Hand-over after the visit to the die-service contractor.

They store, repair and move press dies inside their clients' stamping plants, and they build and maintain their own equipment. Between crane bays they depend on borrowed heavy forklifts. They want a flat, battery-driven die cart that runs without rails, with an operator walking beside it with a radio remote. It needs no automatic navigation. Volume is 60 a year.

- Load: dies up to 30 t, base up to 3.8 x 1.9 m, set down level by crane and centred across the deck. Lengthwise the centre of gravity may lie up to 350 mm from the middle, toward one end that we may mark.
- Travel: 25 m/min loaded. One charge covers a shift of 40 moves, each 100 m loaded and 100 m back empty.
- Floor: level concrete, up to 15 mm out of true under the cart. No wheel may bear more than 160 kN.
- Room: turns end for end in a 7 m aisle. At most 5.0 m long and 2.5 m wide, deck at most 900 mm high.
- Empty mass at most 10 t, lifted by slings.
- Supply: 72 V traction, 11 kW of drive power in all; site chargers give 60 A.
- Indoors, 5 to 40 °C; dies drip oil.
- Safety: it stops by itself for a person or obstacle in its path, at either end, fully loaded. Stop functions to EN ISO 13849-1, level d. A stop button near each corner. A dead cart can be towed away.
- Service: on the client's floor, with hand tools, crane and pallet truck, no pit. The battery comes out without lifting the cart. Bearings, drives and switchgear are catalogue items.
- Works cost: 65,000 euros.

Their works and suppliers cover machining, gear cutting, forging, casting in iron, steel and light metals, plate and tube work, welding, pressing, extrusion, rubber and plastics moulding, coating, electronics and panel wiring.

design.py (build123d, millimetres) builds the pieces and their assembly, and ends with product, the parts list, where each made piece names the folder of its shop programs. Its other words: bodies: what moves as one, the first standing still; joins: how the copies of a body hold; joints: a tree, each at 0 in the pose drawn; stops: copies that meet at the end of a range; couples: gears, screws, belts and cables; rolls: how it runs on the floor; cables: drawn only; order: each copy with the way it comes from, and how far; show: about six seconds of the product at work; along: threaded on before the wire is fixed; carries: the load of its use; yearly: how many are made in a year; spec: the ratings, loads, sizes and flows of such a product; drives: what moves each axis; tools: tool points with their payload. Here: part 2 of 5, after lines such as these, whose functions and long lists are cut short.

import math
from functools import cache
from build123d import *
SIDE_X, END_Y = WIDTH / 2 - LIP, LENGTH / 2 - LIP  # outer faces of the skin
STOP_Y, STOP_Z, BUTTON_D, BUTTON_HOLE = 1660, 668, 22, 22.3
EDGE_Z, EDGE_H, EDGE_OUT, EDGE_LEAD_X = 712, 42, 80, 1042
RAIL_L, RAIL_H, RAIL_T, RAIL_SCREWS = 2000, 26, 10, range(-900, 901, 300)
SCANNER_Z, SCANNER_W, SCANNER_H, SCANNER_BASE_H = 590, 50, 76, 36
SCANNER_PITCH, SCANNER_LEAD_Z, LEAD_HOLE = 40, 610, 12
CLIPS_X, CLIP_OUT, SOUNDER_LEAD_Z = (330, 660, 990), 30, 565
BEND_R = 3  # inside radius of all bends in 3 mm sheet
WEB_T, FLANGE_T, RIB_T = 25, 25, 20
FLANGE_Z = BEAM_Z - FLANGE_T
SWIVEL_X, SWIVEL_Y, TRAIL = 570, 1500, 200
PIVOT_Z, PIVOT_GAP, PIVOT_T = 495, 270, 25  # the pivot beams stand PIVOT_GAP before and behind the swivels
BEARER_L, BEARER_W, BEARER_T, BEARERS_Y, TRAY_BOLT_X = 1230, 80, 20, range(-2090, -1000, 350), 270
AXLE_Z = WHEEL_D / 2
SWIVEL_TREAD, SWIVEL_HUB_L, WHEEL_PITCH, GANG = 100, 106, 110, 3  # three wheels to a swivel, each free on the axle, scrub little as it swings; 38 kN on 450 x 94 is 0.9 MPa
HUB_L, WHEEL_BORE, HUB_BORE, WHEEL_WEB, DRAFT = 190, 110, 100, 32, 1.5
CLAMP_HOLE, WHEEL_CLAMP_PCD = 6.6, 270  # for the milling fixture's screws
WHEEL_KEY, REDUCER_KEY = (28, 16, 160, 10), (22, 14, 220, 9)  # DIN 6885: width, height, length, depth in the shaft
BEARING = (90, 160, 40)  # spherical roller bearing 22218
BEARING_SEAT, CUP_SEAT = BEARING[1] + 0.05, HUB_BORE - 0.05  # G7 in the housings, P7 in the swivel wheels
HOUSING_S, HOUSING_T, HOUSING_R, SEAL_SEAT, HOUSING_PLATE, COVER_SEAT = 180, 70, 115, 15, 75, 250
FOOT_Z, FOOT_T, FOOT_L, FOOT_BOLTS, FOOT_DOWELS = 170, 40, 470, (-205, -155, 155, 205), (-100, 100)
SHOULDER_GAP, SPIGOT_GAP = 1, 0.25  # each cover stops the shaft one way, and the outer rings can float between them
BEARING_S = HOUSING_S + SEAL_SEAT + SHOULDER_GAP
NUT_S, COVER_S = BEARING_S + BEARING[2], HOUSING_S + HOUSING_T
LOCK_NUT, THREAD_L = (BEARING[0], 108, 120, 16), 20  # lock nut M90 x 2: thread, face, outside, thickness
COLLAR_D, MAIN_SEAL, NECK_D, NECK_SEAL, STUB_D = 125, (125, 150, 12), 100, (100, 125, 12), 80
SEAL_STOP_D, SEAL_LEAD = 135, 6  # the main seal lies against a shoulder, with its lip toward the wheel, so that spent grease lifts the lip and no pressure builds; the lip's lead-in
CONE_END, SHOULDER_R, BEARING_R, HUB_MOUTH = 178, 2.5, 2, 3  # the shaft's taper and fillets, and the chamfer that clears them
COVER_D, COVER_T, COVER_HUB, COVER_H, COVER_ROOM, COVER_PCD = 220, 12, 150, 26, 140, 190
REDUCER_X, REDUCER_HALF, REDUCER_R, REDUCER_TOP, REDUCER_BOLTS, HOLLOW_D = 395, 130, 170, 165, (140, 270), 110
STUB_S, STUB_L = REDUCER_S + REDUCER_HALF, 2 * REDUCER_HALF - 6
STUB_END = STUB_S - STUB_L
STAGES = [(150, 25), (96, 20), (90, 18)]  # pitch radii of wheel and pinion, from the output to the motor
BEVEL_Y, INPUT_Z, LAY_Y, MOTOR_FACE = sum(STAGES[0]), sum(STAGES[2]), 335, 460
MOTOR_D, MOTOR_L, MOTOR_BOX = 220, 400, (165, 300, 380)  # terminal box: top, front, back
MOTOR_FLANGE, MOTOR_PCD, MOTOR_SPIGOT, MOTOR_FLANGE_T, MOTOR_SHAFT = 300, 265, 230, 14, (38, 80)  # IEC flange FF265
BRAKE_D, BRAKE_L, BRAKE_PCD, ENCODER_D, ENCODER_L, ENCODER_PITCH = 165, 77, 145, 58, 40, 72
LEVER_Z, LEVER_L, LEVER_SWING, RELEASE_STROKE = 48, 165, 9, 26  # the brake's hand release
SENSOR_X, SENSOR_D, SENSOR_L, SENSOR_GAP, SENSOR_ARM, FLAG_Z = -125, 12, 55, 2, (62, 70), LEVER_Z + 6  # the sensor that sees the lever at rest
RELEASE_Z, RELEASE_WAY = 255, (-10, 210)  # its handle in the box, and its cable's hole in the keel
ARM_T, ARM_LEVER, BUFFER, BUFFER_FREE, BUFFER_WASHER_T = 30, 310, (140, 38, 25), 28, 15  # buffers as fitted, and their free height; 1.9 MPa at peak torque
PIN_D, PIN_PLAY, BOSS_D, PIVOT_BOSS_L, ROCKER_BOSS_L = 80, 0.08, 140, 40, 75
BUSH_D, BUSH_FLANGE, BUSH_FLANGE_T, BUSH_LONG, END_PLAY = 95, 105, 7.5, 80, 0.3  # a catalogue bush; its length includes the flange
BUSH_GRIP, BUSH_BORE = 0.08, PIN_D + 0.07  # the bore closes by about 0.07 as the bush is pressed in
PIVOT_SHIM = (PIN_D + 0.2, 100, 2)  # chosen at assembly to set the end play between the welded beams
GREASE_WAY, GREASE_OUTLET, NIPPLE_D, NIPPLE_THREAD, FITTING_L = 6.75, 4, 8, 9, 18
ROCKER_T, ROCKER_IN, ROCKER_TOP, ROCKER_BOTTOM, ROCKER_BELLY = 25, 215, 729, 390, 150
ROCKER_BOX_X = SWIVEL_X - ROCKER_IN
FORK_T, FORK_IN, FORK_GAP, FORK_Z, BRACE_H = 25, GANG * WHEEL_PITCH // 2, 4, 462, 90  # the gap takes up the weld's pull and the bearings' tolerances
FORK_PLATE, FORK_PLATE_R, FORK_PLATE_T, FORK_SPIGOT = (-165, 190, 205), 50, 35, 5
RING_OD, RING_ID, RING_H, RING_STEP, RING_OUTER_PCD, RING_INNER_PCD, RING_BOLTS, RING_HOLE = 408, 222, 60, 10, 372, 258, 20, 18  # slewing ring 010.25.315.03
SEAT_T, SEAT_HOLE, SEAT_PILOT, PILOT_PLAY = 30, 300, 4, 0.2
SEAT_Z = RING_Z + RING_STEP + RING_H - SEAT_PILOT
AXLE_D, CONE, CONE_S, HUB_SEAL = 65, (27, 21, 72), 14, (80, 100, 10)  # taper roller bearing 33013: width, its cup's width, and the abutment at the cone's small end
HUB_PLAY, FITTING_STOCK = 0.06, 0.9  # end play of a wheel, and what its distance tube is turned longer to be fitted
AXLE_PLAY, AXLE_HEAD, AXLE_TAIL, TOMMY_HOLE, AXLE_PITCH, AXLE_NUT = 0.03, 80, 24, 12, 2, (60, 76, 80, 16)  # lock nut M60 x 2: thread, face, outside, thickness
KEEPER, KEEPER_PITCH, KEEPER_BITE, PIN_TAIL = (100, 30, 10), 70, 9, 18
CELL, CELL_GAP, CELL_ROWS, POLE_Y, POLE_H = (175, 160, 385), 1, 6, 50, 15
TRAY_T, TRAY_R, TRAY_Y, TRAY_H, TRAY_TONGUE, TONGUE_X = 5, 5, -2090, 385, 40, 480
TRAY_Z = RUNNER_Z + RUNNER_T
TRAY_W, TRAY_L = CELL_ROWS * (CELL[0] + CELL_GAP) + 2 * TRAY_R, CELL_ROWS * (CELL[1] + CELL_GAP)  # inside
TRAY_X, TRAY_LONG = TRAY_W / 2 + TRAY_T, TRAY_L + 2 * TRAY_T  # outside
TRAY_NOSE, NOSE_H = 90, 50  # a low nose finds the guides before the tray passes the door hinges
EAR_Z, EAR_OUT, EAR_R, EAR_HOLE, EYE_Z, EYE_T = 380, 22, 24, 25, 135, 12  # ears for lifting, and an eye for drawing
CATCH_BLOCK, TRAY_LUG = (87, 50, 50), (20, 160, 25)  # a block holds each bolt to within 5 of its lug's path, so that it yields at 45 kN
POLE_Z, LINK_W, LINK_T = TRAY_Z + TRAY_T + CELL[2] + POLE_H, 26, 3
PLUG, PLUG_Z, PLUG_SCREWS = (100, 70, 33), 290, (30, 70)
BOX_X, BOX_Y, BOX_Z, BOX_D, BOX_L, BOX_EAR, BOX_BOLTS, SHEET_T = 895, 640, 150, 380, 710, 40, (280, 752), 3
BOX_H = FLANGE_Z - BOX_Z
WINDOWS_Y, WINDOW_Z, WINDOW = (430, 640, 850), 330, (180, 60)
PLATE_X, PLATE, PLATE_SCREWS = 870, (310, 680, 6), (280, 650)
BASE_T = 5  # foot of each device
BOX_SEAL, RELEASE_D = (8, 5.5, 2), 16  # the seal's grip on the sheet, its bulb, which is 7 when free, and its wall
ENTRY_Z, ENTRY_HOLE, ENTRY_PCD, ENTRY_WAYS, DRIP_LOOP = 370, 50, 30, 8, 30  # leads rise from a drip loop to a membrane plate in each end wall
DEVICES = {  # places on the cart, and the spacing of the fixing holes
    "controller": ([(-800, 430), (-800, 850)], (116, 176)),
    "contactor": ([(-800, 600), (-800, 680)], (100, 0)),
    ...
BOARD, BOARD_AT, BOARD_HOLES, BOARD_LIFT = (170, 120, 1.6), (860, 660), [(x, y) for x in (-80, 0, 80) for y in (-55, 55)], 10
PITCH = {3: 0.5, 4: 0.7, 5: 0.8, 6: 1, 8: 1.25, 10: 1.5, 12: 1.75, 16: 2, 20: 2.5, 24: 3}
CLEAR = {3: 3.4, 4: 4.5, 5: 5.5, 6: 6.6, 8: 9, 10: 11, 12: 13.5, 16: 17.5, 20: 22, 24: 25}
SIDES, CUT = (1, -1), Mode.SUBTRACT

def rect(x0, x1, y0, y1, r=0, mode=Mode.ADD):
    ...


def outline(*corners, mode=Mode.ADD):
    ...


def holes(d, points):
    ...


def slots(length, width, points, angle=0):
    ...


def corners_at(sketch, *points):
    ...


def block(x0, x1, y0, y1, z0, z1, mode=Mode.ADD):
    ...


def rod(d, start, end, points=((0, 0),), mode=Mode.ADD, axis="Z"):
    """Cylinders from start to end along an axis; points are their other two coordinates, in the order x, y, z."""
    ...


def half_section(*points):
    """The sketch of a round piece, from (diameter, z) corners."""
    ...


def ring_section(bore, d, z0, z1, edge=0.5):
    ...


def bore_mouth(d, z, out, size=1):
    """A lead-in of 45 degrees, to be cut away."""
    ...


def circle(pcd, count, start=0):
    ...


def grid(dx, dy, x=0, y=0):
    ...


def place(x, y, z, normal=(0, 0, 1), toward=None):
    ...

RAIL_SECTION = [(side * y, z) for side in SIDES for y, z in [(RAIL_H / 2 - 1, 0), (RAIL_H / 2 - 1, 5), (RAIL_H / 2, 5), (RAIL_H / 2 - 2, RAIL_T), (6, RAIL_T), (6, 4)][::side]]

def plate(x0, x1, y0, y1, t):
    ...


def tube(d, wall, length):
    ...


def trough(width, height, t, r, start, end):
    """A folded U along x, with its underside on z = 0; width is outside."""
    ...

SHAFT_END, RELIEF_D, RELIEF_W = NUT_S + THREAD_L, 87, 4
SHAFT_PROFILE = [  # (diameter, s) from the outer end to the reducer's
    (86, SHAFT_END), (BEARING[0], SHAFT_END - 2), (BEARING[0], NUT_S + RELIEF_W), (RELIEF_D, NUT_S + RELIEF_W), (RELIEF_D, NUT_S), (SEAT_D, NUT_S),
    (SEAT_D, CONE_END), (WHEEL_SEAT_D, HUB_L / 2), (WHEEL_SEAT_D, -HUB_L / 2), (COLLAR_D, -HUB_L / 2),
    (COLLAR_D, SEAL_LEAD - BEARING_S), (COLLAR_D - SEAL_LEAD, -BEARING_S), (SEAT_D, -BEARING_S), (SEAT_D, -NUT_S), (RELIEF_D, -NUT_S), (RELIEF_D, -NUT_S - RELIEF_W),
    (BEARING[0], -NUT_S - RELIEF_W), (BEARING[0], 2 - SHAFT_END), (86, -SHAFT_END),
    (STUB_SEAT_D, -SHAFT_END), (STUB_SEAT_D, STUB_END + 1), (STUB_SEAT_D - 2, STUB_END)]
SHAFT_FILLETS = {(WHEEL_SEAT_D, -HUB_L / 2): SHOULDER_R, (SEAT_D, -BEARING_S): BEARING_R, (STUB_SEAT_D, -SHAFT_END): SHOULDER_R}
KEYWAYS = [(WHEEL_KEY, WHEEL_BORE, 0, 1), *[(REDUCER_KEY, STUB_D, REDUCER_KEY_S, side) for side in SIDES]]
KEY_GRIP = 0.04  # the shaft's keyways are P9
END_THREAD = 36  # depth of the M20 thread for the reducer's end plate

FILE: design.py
@cache
def make_drive_shaft():
    with BuildPart() as shaft:
        with BuildSketch(Plane.XZ) as section:
            outline((0, SHAFT_END), *[(d / 2, s) for d, s in SHAFT_PROFILE], (0, STUB_END))
            for (d, s), r in SHAFT_FILLETS.items():
                fillet(corners_at(section, (d / 2, s)), r)
        revolve(axis=Axis.Z)
        for (width, _, length, depth), d, s, side in KEYWAYS:
            with BuildSketch(Plane.YZ.offset(side * (d / 2 - depth))):
                with Locations((0, s)):
                    SlotOverall(length, width - KEY_GRIP, rotation=90)
            extrude(amount=side * 2 * depth, mode=CUT)
        rod(20, STUB_END, STUB_END + END_THREAD, mode=CUT)
        rod(20 - PITCH[20], STUB_END, STUB_END + END_THREAD + 8, mode=CUT)
    return shaft.part


def key(width, height, length, _):
    with BuildPart() as bar:
        with BuildSketch(Plane.YZ):
            SlotOverall(length - 0.2, width, rotation=90)
        extrude(amount=height)
    return bar.part


@cache
def make_wheel_key():
    return key(*WHEEL_KEY)


@cache
def make_reducer_key():
    return key(*REDUCER_KEY)


def bush(bore, d, length, edge=1):
    with BuildPart() as ring:
        revolve(ring_section(bore, d, 0, length, edge), Axis.Z)
    return ring.part


SLEEVE_L, SLEEVE_BORE, SLEEVE_LAND = BEARING_S - HUB_L / 2, BEARING[0] + 0.1, 14
SLEEVE_OUTSIDE = [(COLLAR_D - 2, 0), (COLLAR_D, 1), (COLLAR_D, SLEEVE_L - SEAL_LEAD), (COLLAR_D - SEAL_LEAD, SLEEVE_L)]
SLEEVE_INSIDE = [(WHEEL_BORE + 3, 0), (WHEEL_BORE + 1, 1), (WHEEL_BORE + 1, SLEEVE_L - SLEEVE_LAND - 6), (SLEEVE_BORE, SLEEVE_L - SLEEVE_LAND), (SLEEVE_BORE, SLEEVE_L - 1), (SLEEVE_BORE + 2, SLEEVE_L)]


@cache
def make_wheel_sleeve():
    """The lock nut clamps the wheel through the outer bearing and this sleeve, which spans the shaft's taper and on which the seal runs."""
    with BuildPart() as sleeve:
        revolve(half_section(*SLEEVE_OUTSIDE, *SLEEVE_INSIDE[::-1]), Axis.Z)
    return sleeve.part


NECK_S = NUT_S + LOCK_NUT[3]
NECK_L, NECK_BORE = -STUB_S - NECK_S, STUB_D + 0.05
NECK_OUTSIDE = [(NECK_D - 2, 0), (NECK_D, 1), (NECK_D, NECK_L - SEAL_LEAD), (NECK_D - SEAL_LEAD, NECK_L)]
NECK_INSIDE = [(BEARING[0] + 2, 0), (BEARING[0] + 1, 0.5), (BEARING[0] + 1, 5), (NECK_BORE, 10), (NECK_BORE, NECK_L - 1), (NECK_BORE + 2, NECK_L)]


@cache
def make_neck_sleeve():
    """Spaces the reducer from the inner lock nut, over the stub's fillet; the neck seal runs on it."""
    with BuildPart() as sleeve:
        revolve(half_section(*NECK_OUTSIDE, *NECK_INSIDE[::-1]), Axis.Z)
    return sleeve.part


NIPPLE_Z = SEAL_SEAT + SHOULDER_GAP + BEARING[2] / 2  # over the bearing's grease groove
HOUSING_CLAMPS = grid(0, 254, FOOT_Z - FOOT_T / 2) + grid(0, 190, 100)


@cache
def make_bearing_housing():
    """The foot is toward +x; the wheel's side lies on z = 0."""
    with BuildPart() as housing:
        with BuildSketch() as sketch:
            Circle(HOUSING_R)
            rect(0, FOOT_Z, -HOUSING_R, HOUSING_R)
            rect(FOOT_Z - FOOT_T, FOOT_Z, -FOOT_L / 2, FOOT_L / 2)
            fillet(corners_at(sketch, *grid(0, 2 * HOUSING_R, FOOT_Z - FOOT_T)), 15)
            Circle(SEAL_STOP_D / 2, mode=CUT)
            holes(CLAMP_HOLE, HOUSING_CLAMPS)
        extrude(amount=HOUSING_PLATE)
        rod(COVER_SEAT, HOUSING_T, HOUSING_PLATE, mode=CUT)
        rod(BEARING_SEAT, SEAL_SEAT, HOUSING_T, mode=CUT)
        rod(MAIN_SEAL[1], SEAL_SEAT - MAIN_SEAL[2], SEAL_SEAT, mode=CUT)
        revolve(bore_mouth(BEARING_SEAT, HOUSING_T, 1), Axis.Z, mode=CUT)
        revolve(bore_mouth(MAIN_SEAL[1], SEAL_SEAT, 1), Axis.Z, mode=CUT)
        rod(10, HOUSING_T - 18, HOUSING_T, circle(COVER_PCD, 6, 30), CUT)
        rod(10 - PITCH[10], HOUSING_T - 23, HOUSING_T, circle(COVER_PCD, 6, 30), CUT)
        rod(NIPPLE_D, HOUSING_R - NIPPLE_THREAD, HOUSING_R, [(0, NIPPLE_Z)], CUT, "Y")
        rod(GREASE_WAY, 0, HOUSING_R, [(0, NIPPLE_Z)], CUT, "Y")
        rod(CLEAR[20], FOOT_Z - FOOT_T, FOOT_Z, [(y, HOUSING_T / 2) for y in FOOT_BOLTS], CUT, "X")
        rod(12, FOOT_Z - 20, FOOT_Z, [(y, HOUSING_T / 2) for y in FOOT_DOWELS], CUT, "X")
        rod(11.8, FOOT_Z - 22, FOOT_Z, [(y, HOUSING_T / 2) for y in FOOT_DOWELS], CUT, "X")
    return housing.part


SPIGOT_D, SPIGOT_L, COVER_FLOOR = BEARING[1] - 0.06, COVER_S - NUT_S - SPIGOT_GAP, 10
COVER_OUTSIDE = [(SPIGOT_D - 2, -SPIGOT_L), (SPIGOT_D, 1 - SPIGOT_L), (SPIGOT_D, 0), (COVER_D, 0), (COVER_D, COVER_T - 1), (COVER_D - 2, COVER_T),
                 (COVER_HUB, COVER_T), (COVER_HUB, COVER_H - 1), (COVER_HUB - 2, COVER_H)]
SEAL_LAND = COVER_FLOOR + NECK_SEAL[2] + 1
BLIND_INSIDE = [(COVER_ROOM, -SPIGOT_L), (COVER_ROOM, COVER_FLOOR), (0, COVER_FLOOR), (0, COVER_H)]
OPEN_INSIDE = [(COVER_ROOM, -SPIGOT_L), (COVER_ROOM, COVER_FLOOR), (NECK_SEAL[1] + 2, COVER_FLOOR), (NECK_SEAL[1], COVER_FLOOR + 1), (NECK_SEAL[1], SEAL_LAND), (NECK_D + 6, SEAL_LAND), (NECK_D + 6, COVER_H)]


def cover(inside):
    with BuildPart() as lid:
        revolve(half_section(*COVER_OUTSIDE, *inside[::-1]), Axis.Z)
        rod(CLEAR[10], 0, COVER_T, circle(COVER_PCD, 6, 30), CUT)
    return lid.part


@cache
def make_blind_cover():
    return cover(BLIND_INSIDE)


@cache
def make_open_cover():
    return cover(OPEN_INSIDE)


def washer_plate(bore, d, t):
    with BuildPart() as disc:
        with BuildSketch():
            Circle(d / 2)
            Circle(bore / 2, mode=CUT)
        extrude(amount=t)
    return disc.part


END_PLATE_T, LOCK_WASHER = 25, (21.4, 30.7, 3.4)


@cache
def make_end_plate():
    """Bridges the hollow shaft's bore, and clamps the reducer with the end bolt's whole preload."""
    return washer_plate(CLEAR[20], NECK_D, END_PLATE_T)


@cache
def make_buffer_washer():
    return washer_plate(CLEAR[20], BUFFER[0] + 6, BUFFER_WASHER_T)


BUFFER_TUBE = (BUFFER[1], 8, 2 * BUFFER[2] + ARM_T)


@cache
def make_buffer_tube():
    """Sets how far the bolt squeezes the two buffers, and bears the rest of its preload."""
    return tube(*BUFFER_TUBE)


@cache
def make_torque_arm():
    x, y, tip = REDUCER_BOLTS[0] / 2 + 40, REDUCER_BOLTS[1] / 2 + 28, BUFFER[0] / 2 + 4
    with BuildPart() as arm:
        with BuildSketch() as sketch:
            outline((x, y), (-x, y), (-x, -y), (-tip, -ARM_LEVER - tip), (tip, -ARM_LEVER - tip), (x, -y))
            fillet(sketch.vertices(), 20)
            holes(CLEAR[16], grid(*REDUCER_BOLTS))
            holes(BUFFER[1] + 10, [(0, -ARM_LEVER)])
        extrude(amount=ARM_T)
    return arm.part


RACE_R, ROLLER_D, ROLLER_LEAN = 72.5, 18, 9


@cache
def make_main_bearing_outer_ring():
    _, d, width = BEARING
    with BuildPart() as ring:
        revolve(ring_section(d - 22, d, -width / 2, width / 2, 1), Axis.Z)
        Sphere(RACE_R, mode=CUT)
    return ring.part


@cache
def make_main_bearing_inner_ring():
    """With its two rows of rollers."""
    bore, _, width = BEARING
    half = [(bore, width / 2 - BEARING_R), (bore + 2 * BEARING_R, width / 2), (104, width / 2)]
    with BuildPart() as ring:
        revolve(half_section(*half, (112, 0), *[(d, -z) for d, z in half[::-1]]), Axis.Z)
        with Locations(*[Rot(0, 0, 20 * k + 5 * row) * Rot(0, row * ROLLER_LEAN, 0) * Pos(RACE_R - 0.45 - ROLLER_D / 2, 0, 0) for k in range(18) for row in SIDES]):
            Cylinder(ROLLER_D / 2, 14)
    return ring.part


@cache
def make_lock_nut(bore, face, d, t):
    with BuildPart() as nut:
        revolve(half_section((bore, 0), (face, 0), (d, (d - face) / 3), (d, t), (bore, t)), Axis.Z)
        with PolarLocations(d / 2, 4):
            Box(d / 15, d / 12, 2 * t, mode=CUT)
    return nut.part


@cache
def make_shaft_seal(bore, d, width):
    """As fitted: lip and rubber jacket are oversize as sold."""
    with BuildPart() as seal:
        revolve(half_section((d, 0), (d, width - 0.5), (d - 1, width), (d - 5, width), (d - 5, 2), (bore + 7, 2), (bore + 6, width - 1), (bore + 2, width - 1), (bore, width - 3), (bore, width - 4), (bore + 4, 0)), Axis.Z)
    return seal.part


@cache
def make_reducer_housing():
    """The output axis is x, and the motor's face looks toward +y."""
    with BuildPart() as case:
        block(-115, 115, -REDUCER_R, LAY_Y + 55, -REDUCER_R, REDUCER_TOP)
        fillet(case.edges().filter_by(Axis.X).group_by(Axis.Z)[0], 80)
        rod(200, 2 - REDUCER_HALF, REDUCER_HALF - 2, axis="X")
        rod(80, -121, 121, [(BEVEL_Y, 0)], axis="X")
        rod(150, LAY_Y - 47, MOTOR_FACE - 20, [(0, INPUT_Z)], axis="Y")
        rod(MOTOR_FLANGE, MOTOR_FACE - 22, MOTOR_FACE, [(0, INPUT_Z)], axis="Y")
        rod(20, REDUCER_TOP, REDUCER_TOP + 22, [(70, 235)])  # breather
        rod(2 * STAGES[0][0] + 8, -95, 95, mode=CUT, axis="X")
        rod(2 * STAGES[1][0] + 12, -95, 95, [(BEVEL_Y, 0)], CUT, "X")
        rod(2 * STAGES[2][0] + 8, LAY_Y - 27, LAY_Y + 27, mode=CUT, axis="Y")
        rod(2 * STAGES[2][1] + 8, LAY_Y - 27, LAY_Y + 27, [(0, INPUT_Z)], CUT, "Y")
        rod(HOLLOW_D + 0.1, -REDUCER_HALF, REDUCER_HALF, mode=CUT, axis="X")
        rod(45.1, -112.2, 112.2, [(BEVEL_Y, 0)], CUT, "X")
        rod(44.1, BEVEL_Y + 70, LAY_Y + 42.2, mode=CUT, axis="Y")
        rod(60.1, LAY_Y + 27, MOTOR_FACE - 9.8, [(0, INPUT_Z)], CUT, "Y")
        rod(52, MOTOR_FACE - 10, MOTOR_FACE, [(0, INPUT_Z)], CUT, "Y")
        rod(MOTOR_SPIGOT + 0.05, MOTOR_FACE - 5, MOTOR_FACE, [(0, INPUT_Z)], CUT, "Y")
        rod(12, MOTOR_FACE - 22, MOTOR_FACE, [(x, INPUT_Z + z) for x, z in circle(MOTOR_PCD, 4, 45)], CUT, "Y")
        rod(16, REDUCER_TOP - 26, REDUCER_TOP, grid(*REDUCER_BOLTS), CUT)
    return case.part


@cache
def make_reducer_output():
    """Hollow shaft and last wheel. The reducer's gears are drawn to their pitch circles."""
    width, height, _, depth = REDUCER_KEY
    with BuildPart() as output:
        rod(HOLLOW_D, -REDUCER_HALF, REDUCER_HALF, axis="X")
        rod(HOLLOW_D + 15, -94.8, 94.8, axis="X")
        rod(2 * STAGES[0][0] - 0.2, 2, 92, axis="X")
        rod(STUB_D, -REDUCER_HALF, REDUCER_HALF, mode=CUT, axis="X")
        with Locations(*[place(side * REDUCER_HALF, 0, 0, (-side, 0, 0)) for side in SIDES]):
            Cone(STUB_D / 2 + HUB_MOUTH, STUB_D / 2, HUB_MOUTH, align=(Align.CENTER, Align.CENTER, Align.MIN), mode=CUT)
        Box(2 * REDUCER_HALF, width, STUB_D + 2 * (height - depth + 0.4), mode=CUT)  # two keyways
    return output.part


@cache
def make_reducer_bevel_shaft():
    wheel, pinion = STAGES[1]
    with BuildPart() as shaft:
        rod(45, -112, 112, axis="X")
        rod(2 * STAGES[0][1] - 0.2, 0, 94, axis="X")
        rod(2 * wheel, -pinion - 18, -pinion - 0.2, axis="X")
        with Locations(place(-pinion - 0.2, 0, 0, (1, 0, 0))):
            Cone(wheel, 0.7 * wheel, 0.3 * pinion, align=(Align.CENTER, Align.CENTER, Align.MIN))
    return shaft.part


@cache
def make_reducer_lay_shaft():
    wheel, pinion = STAGES[1]
    with BuildPart() as shaft:
        with Locations(place(0, BEVEL_Y + wheel, 0, (0, -1, 0))):
            Cone(pinion, 0.7 * pinion, 0.3 * wheel, align=(Align.CENTER, Align.CENTER, Align.MIN))
        rod(2 * pinion, BEVEL_Y + wheel, BEVEL_Y + wheel + 4, axis="Y")
        rod(44, BEVEL_Y + wheel + 4, LAY_Y + 42, axis="Y")
        rod(2 * STAGES[2][0] - 0.2, LAY_Y - 22, LAY_Y + 22, axis="Y")
    return shaft.part


@cache
def make_reducer_input():
    d, length = MOTOR_SHAFT
    with BuildPart() as shaft:
        rod(2 * STAGES[2][1] - 0.2, LAY_Y - 25, LAY_Y + 28, axis="Y")
        rod(60, LAY_Y + 27.2, MOTOR_FACE - 10, axis="Y")
        rod(d + 0.03, MOTOR_FACE - length - 2, MOTOR_FACE, mode=CUT, axis="Y")
        block(-5, 5, MOTOR_FACE - length, MOTOR_FACE, 0, d / 2 + 3.3, CUT)
    return shaft.part


@cache
def make_motor_stator():
    """The flange's face is z = 0, and the terminal box is toward +x."""
    with BuildPart() as stator:
        rod(MOTOR_SPIGOT, -4, 0)
        rod(MOTOR_FLANGE, 0, MOTOR_FLANGE_T)
        rod(MOTOR_D, MOTOR_FLANGE_T, MOTOR_L)
        chamfer(stator.edges().group_by(Axis.Z)[-1], 10)
        block(0, MOTOR_BOX[0], -55, 55, *MOTOR_BOX[1:])
        rod(142, 40, MOTOR_L - 40, mode=CUT)
        rod(45.1, -4, MOTOR_L, mode=CUT)
        rod(CLEAR[12], 0, MOTOR_FLANGE_T, circle(MOTOR_PCD, 4, 45), CUT)
        rod(8, MOTOR_L - 18, MOTOR_L, circle(BRAKE_PCD, 3, 60), CUT)
    return stator.part


@cache
def make_motor_rotor():
    d, length = MOTOR_SHAFT
    with BuildPart() as rotor:
        rod(d, -length, 0)
        block(0, d / 2 + 3, -5, 5, 5 - length, -12)
        rod(45, 0, MOTOR_L)
        rod(56, 40.2, MOTOR_L - 40.2)
        rod(140, 70, 265)  # armature
        rod(92, 285, 345)  # commutator
        rod(30, MOTOR_L, MOTOR_L + 40)
        block(0, 18, -4, 4, MOTOR_L + 6, MOTOR_L + 36)
        rod(12, MOTOR_L, MOTOR_L + BRAKE_L + ENCODER_L + 12)
    return rotor.part


@cache
def make_brake_body():
    """Friction flange, armature plate and coil body, on three sleeves; drawn released."""
    with BuildPart() as brake:
        rod(BRAKE_D, 0, 11)
        rod(BRAKE_D, 22.6, BRAKE_L)
        rod(16, 11, 23, circle(BRAKE_PCD, 3, 60))
        rod(4, BRAKE_L - 10, BRAKE_L, grid(0, ENCODER_PITCH), CUT)
        block(0.4 * BRAKE_D, 0.5 * BRAKE_D + 5, -12, 12, 45, 70)  # the coil's socket
        rod(10, -BRAKE_D / 2 - 9, BRAKE_D / 2 + 9, [(0, LEVER_Z)], axis="Y")  # the release lever's pivots
        block(-LEVER_L - 12, 5 - BRAKE_D / 2, -12, 12, 0, 8)  # the abutment of its cable
        block(SENSOR_X - 14, 5 - BRAKE_D / 2, -14, 14, *SENSOR_ARM)
        rod(SENSOR_D, *SENSOR_ARM, [(SENSOR_X, 0)], CUT)
        rod(12, -20, 0, [(-LEVER_L, 0)])
        rod(5.2, -20, 8, [(-LEVER_L, 0)], CUT)
        rod(54, 0, BRAKE_L, mode=CUT)
        rod(8.4, 0, BRAKE_L, circle(BRAKE_PCD, 3, 60), CUT)
    return brake.part


@cache
def make_brake_lever():
    """The hand release: a yoke that draws the armature plate back."""
    with BuildPart() as lever:
        with BuildSketch(Plane.XY.offset(LEVER_Z - 8)):
            Circle(BRAKE_D / 2 + 9)
            Circle(BRAKE_D / 2 + 4, mode=CUT)
            rect(10, BRAKE_D, -BRAKE_D, BRAKE_D, mode=CUT)
        extrude(amount=16)
        rod(10, -LEVER_L - 8, -BRAKE_D / 2 - 6, [(0, LEVER_Z)], axis="X")
        block(SENSOR_X - 10, SENSOR_X + 10, -10, 10, LEVER_Z, FLAG_Z)  # the sensor's target
        rod(10.2, -BRAKE_D, BRAKE_D, [(0, LEVER_Z)], CUT, "Y")
    return lever.part


@cache
def make_release_sensor():
    """Its face is z = 0. It opens the stop circuit within the first 3 of the handle's stroke, before the brake lifts."""
    with BuildPart() as sensor:
        rod(SENSOR_D - 2, 0, SENSOR_L)
        rod(SENSOR_D, 1, SENSOR_L - 12)
    return sensor.part


RELEASE_L, RELEASE_COLLAR = 60, 16


@cache
def make_release_body():
    """Its flange seats on the box's wall at z = 0."""
    with BuildPart() as body:
        rod(RELEASE_D + 8, 0, 4)
        rod(RELEASE_D, -RELEASE_L, 0)
        rod(8, -10, 4, mode=CUT)
        rod(10, -10 - RELEASE_STROKE - RELEASE_COLLAR, -10, mode=CUT)
        rod(5.2, -RELEASE_L, -10, mode=CUT)
    return body.part


@cache
def make_release_handle():
    """Pulled and twisted, it holds the brake off, so that a dead cart can be towed by its lugs; the cart cannot be reset or driven meanwhile."""
    with BuildPart() as handle:
        rod(9.8, -10 - RELEASE_STROKE - RELEASE_COLLAR, -10 - RELEASE_STROKE)
        rod(7.8, -10 - RELEASE_STROKE, 36)
        rod(16, -35, 35, [(0, 36)], axis="X")
    return handle.part


@cache
def make_brake_disc():
    with BuildPart() as disc:
        rod(125, 11.3, 22.3)
        rod(48, 6, 36)
        rod(30.03, 0, 40, mode=CUT)
        block(0, 18.3, -4, 4, 0, 40, CUT)
    return disc.part


@cache
def make_encoder_body():
    with BuildPart() as body:
        with BuildSketch():
            SlotOverall(ENCODER_PITCH + 12, 14, rotation=90)
            holes(CLEAR[4], grid(0, ENCODER_PITCH))
        extrude(amount=2)
        rod(ENCODER_D, 0, ENCODER_L)
        rod(20.1, 0, ENCODER_L, mode=CUT)
    return body.part


@cache
def make_encoder_hub():
    with BuildPart() as hub:
        rod(20, -3, ENCODER_L + 10)
        rod(26, -3, -0.2)
        rod(26, ENCODER_L + 0.2, ENCODER_L + 10)
        rod(12, -3, ENCODER_L + 10, mode=CUT)
        rod(4, 0, 13, [(0, ENCODER_L + 5)], CUT, "X")
    return hub.part


# ======== Rocker and swivels

ROCKER_END = SWIVEL_X + ROCKER_IN
OUTER_RING_HOLES, INNER_RING_HOLES = [circle(pcd, RING_BOLTS, 180 / RING_BOLTS) for pcd in (RING_OUTER_PCD, RING_INNER_PCD)]
SEAT_CLAMPS, FORK_CLAMPS = grid(380, 380), circle(140, 4, 45)


@cache
def make_rocker_web():
    half = [(ROCKER_BELLY, ROCKER_BOTTOM), (ROCKER_BOX_X, SEAT_Z), (ROCKER_END, SEAT_Z), (ROCKER_END, SEAT_Z + 60), (ROCKER_BOX_X, ROCKER_TOP)]
    with BuildPart() as web:
        with BuildSketch():
            outline(*half, *[(-x, z) for x, z in half[::-1]])
            holes(BOSS_D + 0.4, [(0, PIVOT_Z)])
        extrude(amount=ROCKER_T)
    return web.part


@cache
def make_rocker_top():
    return plate(WEB_T - ROCKER_BOX_X, ROCKER_BOX_X - WEB_T, -ROCKER_IN, ROCKER_IN, WEB_T)


@cache
def make_rocker_bottom():
    return plate(-ROCKER_BELLY, ROCKER_BELLY, -ROCKER_IN, ROCKER_IN, WEB_T)


@cache
def make_rocker_bulkhead():
    return plate(-ROCKER_IN, ROCKER_IN, SEAT_Z, ROCKER_TOP, WEB_T)


@cache
def make_ring_seat():
    """The recess is cut after welding: its floor is the ring's flat seat, and its wall the pilot."""
    with BuildPart() as seat:
        with BuildSketch():
            Rectangle(2 * ROCKER_IN, 2 * ROCKER_IN)
            Circle(SEAT_HOLE / 2, mode=CUT)  # room for the inner ring's bolts
            holes(CLEAR[16], OUTER_RING_HOLES)
            holes(CLAMP_HOLE, SEAT_CLAMPS)
        extrude(amount=SEAT_T)
        rod(RING_OD + PILOT_PLAY, 0, SEAT_PILOT, mode=CUT)
        revolve(bore_mouth(RING_OD + PILOT_PLAY, 0, -1), Axis.Z, mode=CUT)
    return seat.part


def keeper_taps(pin):
    """The keeper's bolts, beside a pin along z whose slot is toward +y."""
    return grid(KEEPER_PITCH, 0, 0, pin / 2 - KEEPER_BITE + KEEPER[1] / 2)


@cache
def make_pivot_boss():
    with BuildPart() as boss:
        revolve(ring_section(PIN_D, BOSS_D, 0, PIVOT_BOSS_L, 1), Axis.Z)
        rod(10, PIVOT_BOSS_L - 18, PIVOT_BOSS_L, keeper_taps(PIN_D), CUT)
        rod(10 - PITCH[10], PIVOT_BOSS_L - 23, PIVOT_BOSS_L, keeper_taps(PIN_D), CUT)
    return boss.part


@cache
def make_rocker_boss():
    return bush(BUSH_D, BOSS_D, ROCKER_BOSS_L)


BUSH_L = BUSH_LONG - BUSH_FLANGE_T
ROCKER_FACE = PIVOT_GAP - PIVOT_SHIM[2] - END_PLAY - BUSH_FLANGE_T
BUSH_OUTSIDE = [(BUSH_D - 2, -BUSH_L), (BUSH_D + BUSH_GRIP, 2 - BUSH_L), (BUSH_D + BUSH_GRIP, 0), (BUSH_FLANGE, 0), (BUSH_FLANGE, BUSH_FLANGE_T)]
BUSH_INSIDE = [(BUSH_BORE + 2, -BUSH_L), (BUSH_BORE, 1 - BUSH_L), (BUSH_BORE, BUSH_FLANGE_T - 1), (BUSH_BORE + 2, BUSH_FLANGE_T)]


@cache
def make_pivot_bush():
    with BuildPart() as sleeve:
        revolve(half_section(*BUSH_OUTSIDE, *BUSH_INSIDE[::-1]), Axis.Z)
    return sleeve.part


def pin_profile(d, half):
    return [(d - 4, half + PIN_TAIL), (d, half + PIN_TAIL - 2), (d, 3 - half), (d - 3, -half)]


def kept_pin(d, play, half):
    """A pin from -half to past +half, where a slot takes the keeper plate."""
    with BuildPart() as pin:
        revolve(half_section((0, half + PIN_TAIL), *pin_profile(d - play, half), (0, -half)), Axis.Z)
        block(-d, d, d / 2 - KEEPER_BITE - 0.1, d, half - 0.1, half + KEEPER[2] + 0.2, CUT)
    return pin.part


PIVOT_PIN = (PIN_D, PIN_PLAY, PIVOT_GAP + PIVOT_BOSS_L)
PIN_ENDS, GREASE_S, GREASE_R = (PIVOT_PIN[2] + PIN_TAIL, -PIVOT_PIN[2]), 245, 25


@cache
def make_pivot_pin():
    """Grease goes in at each end, and out to the bush on the pin's unloaded upper side."""
    with BuildPart() as pin:
        add(kept_pin(*PIVOT_PIN))
        for side, end in zip(SIDES, PIN_ENDS):
            rod(NIPPLE_D, end, end - side * NIPPLE_THREAD, [(0, GREASE_R)], CUT)
            rod(GREASE_WAY, end, side * (GREASE_S - 4), [(0, GREASE_R)], CUT)
            rod(GREASE_OUTLET, GREASE_R, PIN_D, [(0, side * GREASE_S)], CUT, "Y")
    return pin.part


FORK_OUT, SHANK_D, HEAD_D = FORK_IN + FORK_T, AXLE_D - AXLE_PLAY, AXLE_HEAD - AXLE_PLAY
AXLE_ENDS, AXLE_RELIEF = (-FORK_OUT - AXLE_NUT[3] - 4, FORK_OUT + FORK_GAP + AXLE_TAIL), 57
AXLE_PROFILE = [  # (diameter, z) from the thread to the head
    (AXLE_NUT[0] - 3, AXLE_ENDS[0]), (AXLE_NUT[0], AXLE_ENDS[0] + 1.5), (AXLE_NUT[0], -FORK_OUT), (AXLE_RELIEF, -FORK_OUT), (AXLE_RELIEF, RELIEF_W - FORK_OUT), (AXLE_NUT[0], RELIEF_W - FORK_OUT),
    (SHANK_D, 2 * RELIEF_W - FORK_OUT), (SHANK_D, FORK_IN), (HEAD_D - 2, FORK_IN), (HEAD_D, FORK_IN + 1), (HEAD_D, AXLE_ENDS[1] - 2), (HEAD_D - 4, AXLE_ENDS[1])]


@cache
def make_swivel_axle():
    """The nut clamps all six cones between the head and the far cheek; the head slides in the near one, and a bar through it holds it meanwhile."""
    with BuildPart() as axle:
        revolve(half_section((0, AXLE_ENDS[0]), *AXLE_PROFILE, (0, AXLE_ENDS[1])), Axis.Z)
        rod(TOMMY_HOLE, -AXLE_HEAD, AXLE_HEAD, [(0, AXLE_ENDS[1] - AXLE_TAIL / 2)], CUT, "Y")
    return axle.part


@cache
def make_keeper_plate():
    with BuildPart() as keeper:
        with BuildSketch():
            RectangleRounded(*KEEPER[:2], 4)
            holes(CLEAR[10], grid(KEEPER_PITCH, 0))
        extrude(amount=KEEPER[2])
    return keeper.part


FORK_SPIGOT_D, FORK_THREAD = RING_ID - PILOT_PLAY, 23


@cache
def make_fork_plate():
    """Faced round its spigot after welding; the threads are blind, clear of the cheeks below."""
    front, back, half = FORK_PLATE
    top = FORK_PLATE_T + FORK_SPIGOT
    with BuildPart() as head:
        with BuildSketch():
            rect(-half, half, front, back, FORK_PLATE_R)
        extrude(amount=FORK_PLATE_T)
        rod(FORK_SPIGOT_D, FORK_PLATE_T, top)
        chamfer(head.edges().group_by(Axis.Z)[-1], 1)
        rod(CLAMP_HOLE, 0, top, FORK_CLAMPS, CUT)
        rod(16, FORK_PLATE_T - FORK_THREAD, top, INNER_RING_HOLES, CUT)
        rod(16 - PITCH[16], FORK_PLATE_T - FORK_THREAD - 4, top, INNER_RING_HOLES, CUT)
    return head.part


CHEEK_CLAMPS = [(-95, FORK_Z - 60), (TRAIL - 30, FORK_Z - 60), (TRAIL - 85, AXLE_Z + 30)]


def cheek(bore):
    low = [(TRAIL - 50, AXLE_Z - 70), (TRAIL + 70, AXLE_Z - 70)]
    with BuildPart() as side:
        with BuildSketch() as sketch:
            outline((-135, FORK_Z), (-135, FORK_Z - BRACE_H - 15), *low, (TRAIL + 70, AXLE_Z + 80), (FORK_PLATE[1] - 30, FORK_Z))
            fillet(corners_at(sketch, *low), 60)
            holes(bore, [(TRAIL, AXLE_Z)])
            holes(CLAMP_HOLE, CHEEK_CLAMPS)
        extrude(amount=FORK_T)
    return side.part


@cache
def make_fork_cheek():
    return cheek(AXLE_D)


@cache
def make_head_cheek():
    return cheek(AXLE_HEAD)


@cache
def make_fork_brace():
    return plate(-FORK_IN, FORK_IN + FORK_GAP, FORK_Z - BRACE_H, FORK_Z, WEB_T)


TUBE_S, TUBE_BORE, TUBE_COLLAR = CONE_S + HUB_PLAY / 2, AXLE_D + 0.2, (84, 5)  # half the distance tube; its collar's diameter and half width
TUBE_OUTSIDE = [(CONE[2], TUBE_S), (CONE[2], TUBE_COLLAR[1]), TUBE_COLLAR]
SEAL_RING = (AXLE_D + 0.1, HUB_SEAL[0], WHEEL_PITCH / 2 - TUBE_S - CONE[0])


@cache
def make_seal_ring():
    return bush(*SEAL_RING)


@cache
def make_distance_tube():
    """Ground for its own wheel to the gap measured between the seated cones plus HUB_PLAY, so that the nut's force passes by the rollers.

    The collar, 9 from either cone and clear of the cages, keeps it near the axis until the axle is in.
    """
    with BuildPart() as spacer:
        revolve(half_section((TUBE_BORE, TUBE_S), *TUBE_OUTSIDE, *[(d, -z) for d, z in TUBE_OUTSIDE[::-1]], (TUBE_BORE, -TUBE_S)), Axis.Z)
        for side in SIDES:
            revolve(bore_mouth(TUBE_BORE, side * TUBE_S, side, 0.4), Axis.Z, mode=CUT)
    return spacer.part


@cache
def make_hub_bearing_cup():
    with BuildPart() as cup:
        revolve(half_section((84, 0), (HUB_BORE - 2, 0), (HUB_BORE, 1), (HUB_BORE, CONE[1]), (94.5, CONE[1])), Axis.Z)
    return cup.part


@cache
def make_hub_bearing_cone():
    """With its rollers, drawn as one band."""
    width, cup, abutment = CONE
    with BuildPart() as cone:
        revolve(half_section((AXLE_D, 0), (abutment + 2, 0), (abutment + 2, 3), (85.4, 3), (94.4, cup), (84, cup + 2), (84, width), (AXLE_D + 2, width), (AXLE_D, width - 1)), Axis.Z)
    return cone.part


RACE_D, RACE_Z, BALL_D = (RING_OD + RING_ID) / 2, (RING_H + RING_STEP) / 2, 25


@cache
def make_slewing_inner_ring():
    """With its balls, drawn as one band."""
    with BuildPart() as ring:
        revolve(ring_section(RING_ID, RACE_D - 4, 0, RING_H, 1), Axis.Z)
        with Locations((0, 0, RACE_Z)):
            Torus(RACE_D / 2, BALL_D / 2)
        rod(RING_HOLE, 0, RING_H, INNER_RING_HOLES, CUT)
    return ring.part


@cache
def make_slewing_outer_ring():
    with BuildPart() as ring:
        revolve(ring_section(RACE_D + 4, RING_OD, RING_STEP, RING_STEP + RING_H, 1), Axis.Z)
        with Locations((0, 0, RACE_Z)):
            Torus(RACE_D / 2, BALL_D / 2 + 0.1, mode=CUT)
        rod(16, RING_STEP, RING_STEP + RING_H, OUTER_RING_HOLES, CUT)
        rod(NIPPLE_D, RING_OD / 2 - NIPPLE_THREAD, RING_OD / 2, [(0, RACE_Z)], CUT, "X")
        rod(GREASE_OUTLET, RACE_D / 2, RING_OD / 2, [(0, RACE_Z)], CUT, "X")
    return ring.part


# ======== Battery

def tray_ears(v):
    """A side wall runs on past both end walls, where a hook passes through it."""
    with Locations((TRAY_LONG / 2, v)):
        SlotCenterToCenter(TRAY_LONG + 2 * EAR_OUT, 2 * EAR_R)
    holes(EAR_HOLE, [(-EAR_OUT, v), (TRAY_LONG + EAR_OUT, v)])

@cache
def make_battery_tray():
    """Floor and sides, along x from the front wall; the bolts pass through the tongue ahead of it."""
    with BuildPart() as tray:
        add(trough(2 * TRAY_X, TRAY_H, TRAY_T, TRAY_R, -TRAY_TONGUE, TRAY_LONG + TRAY_NOSE))
        block(TRAY_LONG, TRAY_LONG + TRAY_NOSE, -TRAY_W, TRAY_W, NOSE_H, TRAY_H, CUT)
        for side in SIDES:
            block(-TRAY_TONGUE, 0, side * TONGUE_X, side * TRAY_W, 0, TRAY_H, CUT)
            with BuildSketch(Plane.XZ.offset(-side * TRAY_X)):
                tray_ears(EAR_Z - TRAY_Z)
            extrude(amount=side * TRAY_T)
        rod(CLEAR[12], 0, TRAY_T, grid(0, 2 * TRAY_BOLT_X, -TRAY_TONGUE / 2), CUT)
    return tray.part


@cache
def make_tray_eye():
    """Stands on the tongue, against the middle of the front wall."""
    low, high = TRAY_Z + TRAY_T, EYE_Z + EAR_R
    with BuildPart() as eye:
        with BuildSketch() as sketch:
            outline((0, low), (TRAY_TONGUE, low), (EAR_OUT + EAR_R, EYE_Z - 20), (EAR_OUT + EAR_R, high), (0, high))
            fillet(corners_at(sketch, (EAR_OUT + EAR_R, high)), EAR_R)
            holes(EAR_HOLE, [(EAR_OUT, EYE_Z)])
        extrude(amount=EYE_T)
    return eye.part


@cache
def make_tray_lug():
    """Meets a catch bolt as the tray is drawn."""
    out, length, t = TRAY_LUG
    with BuildPart() as lug:
        with BuildSketch():
            outline((0, 0), (out, 0), (out, out), (out / 4, length), (0, length))
        extrude(amount=t)
    return lug.part


PLUG_TAPS = [(x, PLUG_Z) for x in PLUG_SCREWS]


def tray_wall(taps):
    with BuildPart() as wall:
        with BuildSketch() as sketch:
            rect(-TRAY_W / 2, TRAY_W / 2, TRAY_Z + TRAY_T, TRAY_Z + TRAY_H)
            fillet(sketch.vertices().group_by(Axis.Y)[0], TRAY_R)
            if taps:
                holes(5, taps)
        extrude(amount=TRAY_T)
    return wall.part


@cache
def make_tray_front():
    return tray_wall(PLUG_TAPS)


@cache
def make_tray_back():
    return tray_wall([])


@cache
def make_cell():
    width, length, height = CELL
    with BuildPart() as cell:
        block(-width / 2, width / 2, -length / 2, length / 2, 0, height)
        rod(30, height, height + POLE_H, grid(0, 2 * POLE_Y))
        rod(36, height, height + 12)  # relief valve
        rod(10, height - 3, height + POLE_H, grid(0, 2 * POLE_Y), CUT)
    return cell.part


def link(span):
    with BuildPart() as bar:
        with BuildSketch():
            SlotOverall(span + LINK_W, LINK_W)
            holes(CLEAR[10], grid(span, 0))
        extrude(amount=LINK_T)
    return bar.part


@cache
def make_short_link():
    return link(CELL[1] + CELL_GAP - 2 * POLE_Y)


@cache
def make_pack_fuse():
    with BuildPart() as fuse:
        add(make_short_link())
        block(-14, 14, -14, 14, -4, 10)
    return fuse.part


@cache
def make_pole_screw():
    """Its plastic head covers the bare end of the link."""
    with BuildPart() as screw:
        rod(10, -16, 0)
        rod(28, 0, 3)
        with BuildSketch(Plane.XY.offset(3)):
            RegularPolygon(11, 6, major_radius=False)
        extrude(amount=6)
    return screw.part


@cache
def make_long_link():
    return link(CELL[0] + CELL_GAP)


LUG_REACH, LUG_BARREL = 48, 18


@cache
def make_cable_lug():
    with BuildPart() as lug:
        with BuildSketch():
            rect(-12, 24, -11, 11, 5)
            Circle(5.25, mode=CUT)
        extrude(amount=LINK_T)
        rod(LUG_BARREL, 20, LUG_REACH, [(0, LUG_BARREL / 2)], axis="X")
    return lug.part


@cache
def make_battery_socket():
    length, width, height = PLUG
    with BuildPart() as socket:
        block(0, length, -width / 2, width / 2, 0, height)
        fillet(socket.edges().filter_by(Axis.X), 3)
        block(0, 20, -30, 30, 5, height - 5, CUT)
        block(11.9, 16.1, -20.1, 20.1, 5, height - 4.4, CUT)
        rod(CLEAR[5], 0, height, [(x, 0) for x in PLUG_SCREWS], CUT)
        rod(10, 7, height, [(x, 0) for x in PLUG_SCREWS], CUT)
    return socket.part


@cache
def make_battery_plug():
    length, width, height = PLUG
    with BuildPart() as plug:
        block(-length, 0, -width / 2, width / 2, 1, height)
        fillet(plug.edges().filter_by(Axis.X), 3)
        block(0, 19.8, -30, 30, 5, height - 5)
        with BuildSketch(Plane.XZ):  # the detent
            outline((12, height - 5), (12.5, height - 4.5), (14, height - 4.5), (16, height - 5))
        extrude(amount=20, both=True)
    return plug.part


# ======== Electrical boxes and what is in them

@cache
def make_box_shell():
    """Floor, end walls and ears in one; the beam's flange is its lid."""
    inner, outer, ear, under = BOX_L / 2, BOX_L / 2 + SHEET_T, BOX_L / 2 + BOX_EAR, BOX_H - SHEET_T
    half = [(outer, 0), (outer, under), (ear, under), (ear, BOX_H), (inner, BOX_H), (inner, SHEET_T)]
    with BuildPart() as shell:
        with BuildSketch(Plane.YZ) as section:
            outline(*half, *[(-y, z) for y, z in half[::-1]])
            fillet(corners_at(section, *grid(2 * inner, 0, 0, SHEET_T), *grid(2 * outer, 0, 0, under)), BEND_R)
            fillet(corners_at(section, *grid(2 * outer, 0), *grid(2 * inner, 0, 0, BOX_H)), BEND_R + SHEET_T)
        extrude(amount=BOX_D / 2, both=True)
        rod(CLEAR[8], under, BOX_H, grid(*BOX_BOLTS), CUT)
        rod(CLEAR[6], 0, SHEET_T, grid(*PLATE_SCREWS), CUT)
        rod(ENTRY_HOLE, -outer, outer, [(0, ENTRY_Z - BOX_Z)], CUT, "Y")
        rod(RELEASE_D + 0.3, -outer, -inner, [(0, RELEASE_Z - BOX_Z)], CUT, "Y")
    return shell.part


@cache
def make_box_seal():
    """Clipped on the shell's open edge, toward +x; its bulb is squeezed against the skirt."""
    grip, bulb, wall = BOX_SEAL
    edge, width, height = BOX_D / 2, BOX_L + 2 * SHEET_T, BOX_H - 10
    with BuildPart() as seal:
        with Locations((0, 0, -wall)):
            add(trough(width + 2 * wall, height + wall, SHEET_T + 2 * wall, BEND_R - wall, edge - grip, edge + bulb))
        add(trough(width, height, SHEET_T, BEND_R, 0, edge), mode=CUT)
    return seal.part


@cache
def make_box_back():
    with BuildPart() as back:
        with BuildSketch() as sketch:
            rect(BOX_Y - BOX_L / 2, BOX_Y + BOX_L / 2, BOX_Z + SHEET_T, FLANGE_Z - 1)
            fillet(sketch.vertices().group_by(Axis.Y)[0], BEND_R)
            slots(*WINDOW, [(y, WINDOW_Z) for y in WINDOWS_Y])
        extrude(amount=SHEET_T)
    return back.part


def device_screws(side):
    return [p for spots, pitch in DEVICES.values() for x, y in spots if x * side > 0 for p in grid(*pitch, x, y)]


BOARD_SCREWS = [(BOARD_AT[0] + x, BOARD_AT[1] + y) for x, y in BOARD_HOLES]


def plate_taps(side):
    """(thread, points) in a mounting plate, from the middle of its box."""
    own = lambda points: [(x - side * BOX_X, y - BOX_Y) for x, y in points]
    return [(6, grid(*PLATE_SCREWS)), (5, own(device_screws(side)))] + [(3, own(BOARD_SCREWS))] * (side > 0)


def mounting_plate(side):
    with BuildPart() as base:
        with BuildSketch():
            rect(-side * (BOX_X - PLATE_X + PLATE[0] / 2), side * (PLATE_SCREWS[0] / 2 + 12), -PLATE[1] / 2, PLATE[1] / 2, 5)
            for thread, points in plate_taps(side):
                holes(thread, points)
        extrude(amount=PLATE[2])
    return base.part


@cache
def make_control_plate():
    return mounting_plate(1)


@cache
def make_power_plate():
    return mounting_plate(-1)


@cache
def make_control_board():
    with BuildPart() as board:
        with BuildSketch():
            Rectangle(*BOARD[:2])
            holes(3.2, BOARD_HOLES)
        extrude(amount=BOARD[2])
    return board.part


def device(kind, foot, body, height):
    """The foot and case that all devices have; terminals stand on the case."""
    with BuildPart() as case:
        with BuildSketch():
            RectangleRounded(*foot, 4)
            holes(CLEAR[5], grid(*DEVICES[kind][1]))
        extrude(amount=BASE_T)
        with BuildSketch(Plane.XY.offset(BASE_T)):
            RectangleRounded(*body, 5)
        extrude(amount=height - BASE_T)
    return case.part


CONTROLLER_H, SWITCH_H, FUSE_H, SOCKET_H, STRIP_H, RELAY_H, CONVERTER_H, RECEIVER_H, RESISTOR_H = 75, 100, 50, 70, 48, 120, 55, 60, 30
CONTROLLER_BARS = {"B+": 60, "B-": 20, "M1": -20, "M2": -60}
CONTROLLER_PLUG_X, CONTACTOR_STUD, ISOLATOR_STUD, FUSE_STUD, SOCKET_STUD = 48, 25, 22, 30, 14
STRIP_WAYS, STRIP_PITCH, STRIP_ROW = 40, 5.2, 24
RELAY_MODULES, RELAY_PITCH, RELAY_ROWS = 5, 22.5, (-42, -28, -14, 28, 42)  # five plugs on each module


@cache
def make_motor_controller():
    with BuildPart() as unit:
        add(device("controller", (140, 200), (136, 156), CONTROLLER_H - 15))
        for y in CONTROLLER_BARS.values():
            block(-20, 20, y - 10, y + 10, BASE_T, CONTROLLER_H)
        for side in SIDES:
            block(side * (CONTROLLER_PLUG_X - 8), side * (CONTROLLER_PLUG_X + 8), -25, 25, BASE_T, CONTROLLER_H)
    return unit.part


@cache
def make_contactor():
    with BuildPart() as unit:
        add(device("contactor", (120, 70), (84, 64), SWITCH_H - 15))
        rod(32, BASE_T, SWITCH_H, grid(2 * CONTACTOR_STUD, 0))
    return unit.part


@cache
def make_isolator():
    with BuildPart() as unit:
        add(device("isolator", (70, 112), (60, 80), SWITCH_H - 15))
        rod(30, BASE_T, SWITCH_H, grid(0, 2 * ISOLATOR_STUD))
        rod(16, -50, 0, [(0, 55)], axis="X")
        rod(50, -64, -48, [(0, 55)], axis="X")  # the knob faces the hatch
    return unit.part


@cache
def make_fuse_holder():
    with BuildPart() as unit:
        add(device("fuse", (44, 122), (40, 94), FUSE_H - 10))
        rod(30, BASE_T, FUSE_H, grid(0, 2 * FUSE_STUD))
    return unit.part


@cache
def make_charge_socket():
    with BuildPart() as unit:
        add(device("socket", (90, 92), (90, 60), SOCKET_H))
        block(-45, -15, -25, 25, 25, 52, CUT)
        for side in SIDES:
            block(-40, -15, side * SOCKET_STUD - 7, side * SOCKET_STUD + 7, 35, 40)
    return unit.part


@cache
def make_terminal_strip():
    with BuildPart() as unit:
        add(device("strip", (68, 250), (68, 222), STRIP_H))
        with Locations((0, 0, STRIP_H)):
            with GridLocations(STRIP_ROW, STRIP_PITCH, 2, STRIP_WAYS):  # one test socket a pole
                Box(6, 3, 8, mode=CUT)
    return unit.part


@cache
def make_safety_relay():
    with BuildPart() as unit:
        add(device("relay", (144, 104), (RELAY_MODULES * RELAY_PITCH, 100), RELAY_H))
        with Locations((0, 0, RELAY_H)):
            with GridLocations(RELAY_PITCH, 0, RELAY_MODULES - 1, 1):
                Box(1, 100, 4, mode=CUT)
    return unit.part


@cache
def make_converter():
    with BuildPart() as unit:
        add(device("converter", (104, 182), (100, 150), CONVERTER_H))
        with Locations((0, 0, CONVERTER_H)):
            with GridLocations(12, 0, 7, 1):
                Box(6, 100, 24, mode=CUT)  # fins
    return unit.part


@cache
def make_receiver():
    return device("receiver", (104, 152), (100, 120), RECEIVER_H)


@cache
def make_precharge_resistor():
    return device("resistor", (40, 110), (30, 80), RESISTOR_H)


@cache
def make_window_grommet():
    """The bristles that close it round the cables are left out"""
    length, width = WINDOW
    with BuildPart() as grommet:
        for z, t, grow in ((-2, 2, 2), (0, SHEET_T, 0), (SHEET_T, 2, 2)):
            with BuildSketch(Plane.XY.offset(z)):
                SlotOverall(length + grow, width + grow)
                SlotOverall(length - 5, width - 5, mode=CUT)
            extrude(amount=t)
    return grommet.part


@cache
def make_lead_grommet():
    """Each lead pierces a membrane that seals round it, and spare ones stay shut; all are drawn pierced"""
    with BuildPart() as grommet:
        d = ENTRY_HOLE
        revolve(half_section((0, -2), (d, -2), (d + 2, 0), (d, 0), (d, SHEET_T), (d + 10, SHEET_T), (d + 10, SHEET_T + 5), (0, SHEET_T + 5)), Axis.Z)
        rod(6, -2, SHEET_T + 5, circle(ENTRY_PCD, ENTRY_WAYS), CUT)
    return grommet.part


@cache
def make_cable_bush(hole, bore, length):
    """Rubber, pushed into a hole or a tube's end up to its flange on z = 0; its rib is squeezed there."""
    with BuildPart() as sleeve:
        revolve(half_section((bore, -length), (hole - 1, -length), (hole + 0.9, 2 - length), (hole + 0.9, 3.5 - length), (hole, 4 - length), (hole, 0), (hole + 5, 0), (hole + 5, 2), (bore + 2, 2), (bore, 1)), Axis.Z)
    return sleeve.part


@cache
def make_cable_clip():
    with BuildPart() as clip:
        block(-14, 14, -14, 14, 0, 3)
        block(-5, 5, -3, 3, 3, CLIP_OUT)
        rod(11, -5, 5, [(0, CLIP_OUT)], axis="X")
        rod(6.2, -5, 5, [(0, CLIP_OUT)], CUT, "X")
    return clip.part


# ======== Sensors, buttons and alarms: each is seated at z = 0

@cache
def make_safety_edge():
    with BuildPart() as edge:
        with BuildSketch(Plane.YZ) as section:
            half = [(EDGE_H / 2, 0), (EDGE_H / 2, 26), (EDGE_H / 2 - 11, EDGE_OUT)]
            outline(*half, *[(-y, z) for y, z in half[::-1]])
            fillet(section.vertices().group_by(Axis.Y)[-1], 11)
            fillet(corners_at(section, *grid(EDGE_H, 0, 0, 26)), 50)
        extrude(amount=SIDE_X, both=True)
        with BuildSketch(Plane.YZ):
            outline(*RAIL_SECTION[:4], *RAIL_SECTION[-4:])
            with Locations((0, EDGE_OUT - 32)):
                Ellipse(10, 26)  # the switching chamber
        extrude(amount=RAIL_L / 2 + 1, both=True, mode=CUT)
        block(-RAIL_L / 2, RAIL_L / 2, -3, 3, RAIL_T, 24, CUT)
    return edge.part


@cache
def make_scanner_housing():
    with BuildPart() as housing:
        with BuildSketch():
            RectangleRounded(SCANNER_W, SCANNER_W, 7)
        extrude(amount=SCANNER_BASE_H)
        chamfer(housing.faces().filter_by(Axis.Z).edges(), 2)
        rod(3, 0, 7, grid(SCANNER_PITCH, 0), CUT)
    return housing.part


@cache
def make_scanner_optics():
    with BuildPart() as optics:
        with Locations((0, 0, SCANNER_BASE_H)):
            Cone(22.5, 19, SCANNER_H - SCANNER_BASE_H, align=(Align.CENTER, Align.CENTER, Align.MIN))
        fillet(optics.edges().group_by(Axis.Z)[-1], 3)
    return optics.part


BARREL_L, CONTACT_L, PLUNGER_D = 16, 47, 17


@cache
def make_stop_button_body():
    with BuildPart() as body:
        rod(29.5, 0, 11)
        fillet(body.edges().group_by(Axis.Z)[-1], 1.2)
        rod(BUTTON_D, -BARREL_L, 0)
        rod(PLUNGER_D, -BARREL_L, -2, mode=CUT)
        rod(PLUNGER_D - 4, -2, 11, mode=CUT)
    return body.part


@cache
def make_stop_button_head():
    with BuildPart() as head:
        rod(36, 20, 36)
        fillet(head.edges().group_by(Axis.Z)[-1], 9)
        rod(PLUNGER_D - 4, -2, 20)
        rod(PLUNGER_D, -4, -2)
    return head.part


@cache
def make_contact_block():
    """Slim enough to pass the tapped hole with its lead plugged on."""
    with BuildPart() as contacts:
        rod(PLUNGER_D, -CONTACT_L, -8)
    return contacts.part


AERIAL_THREAD = 18
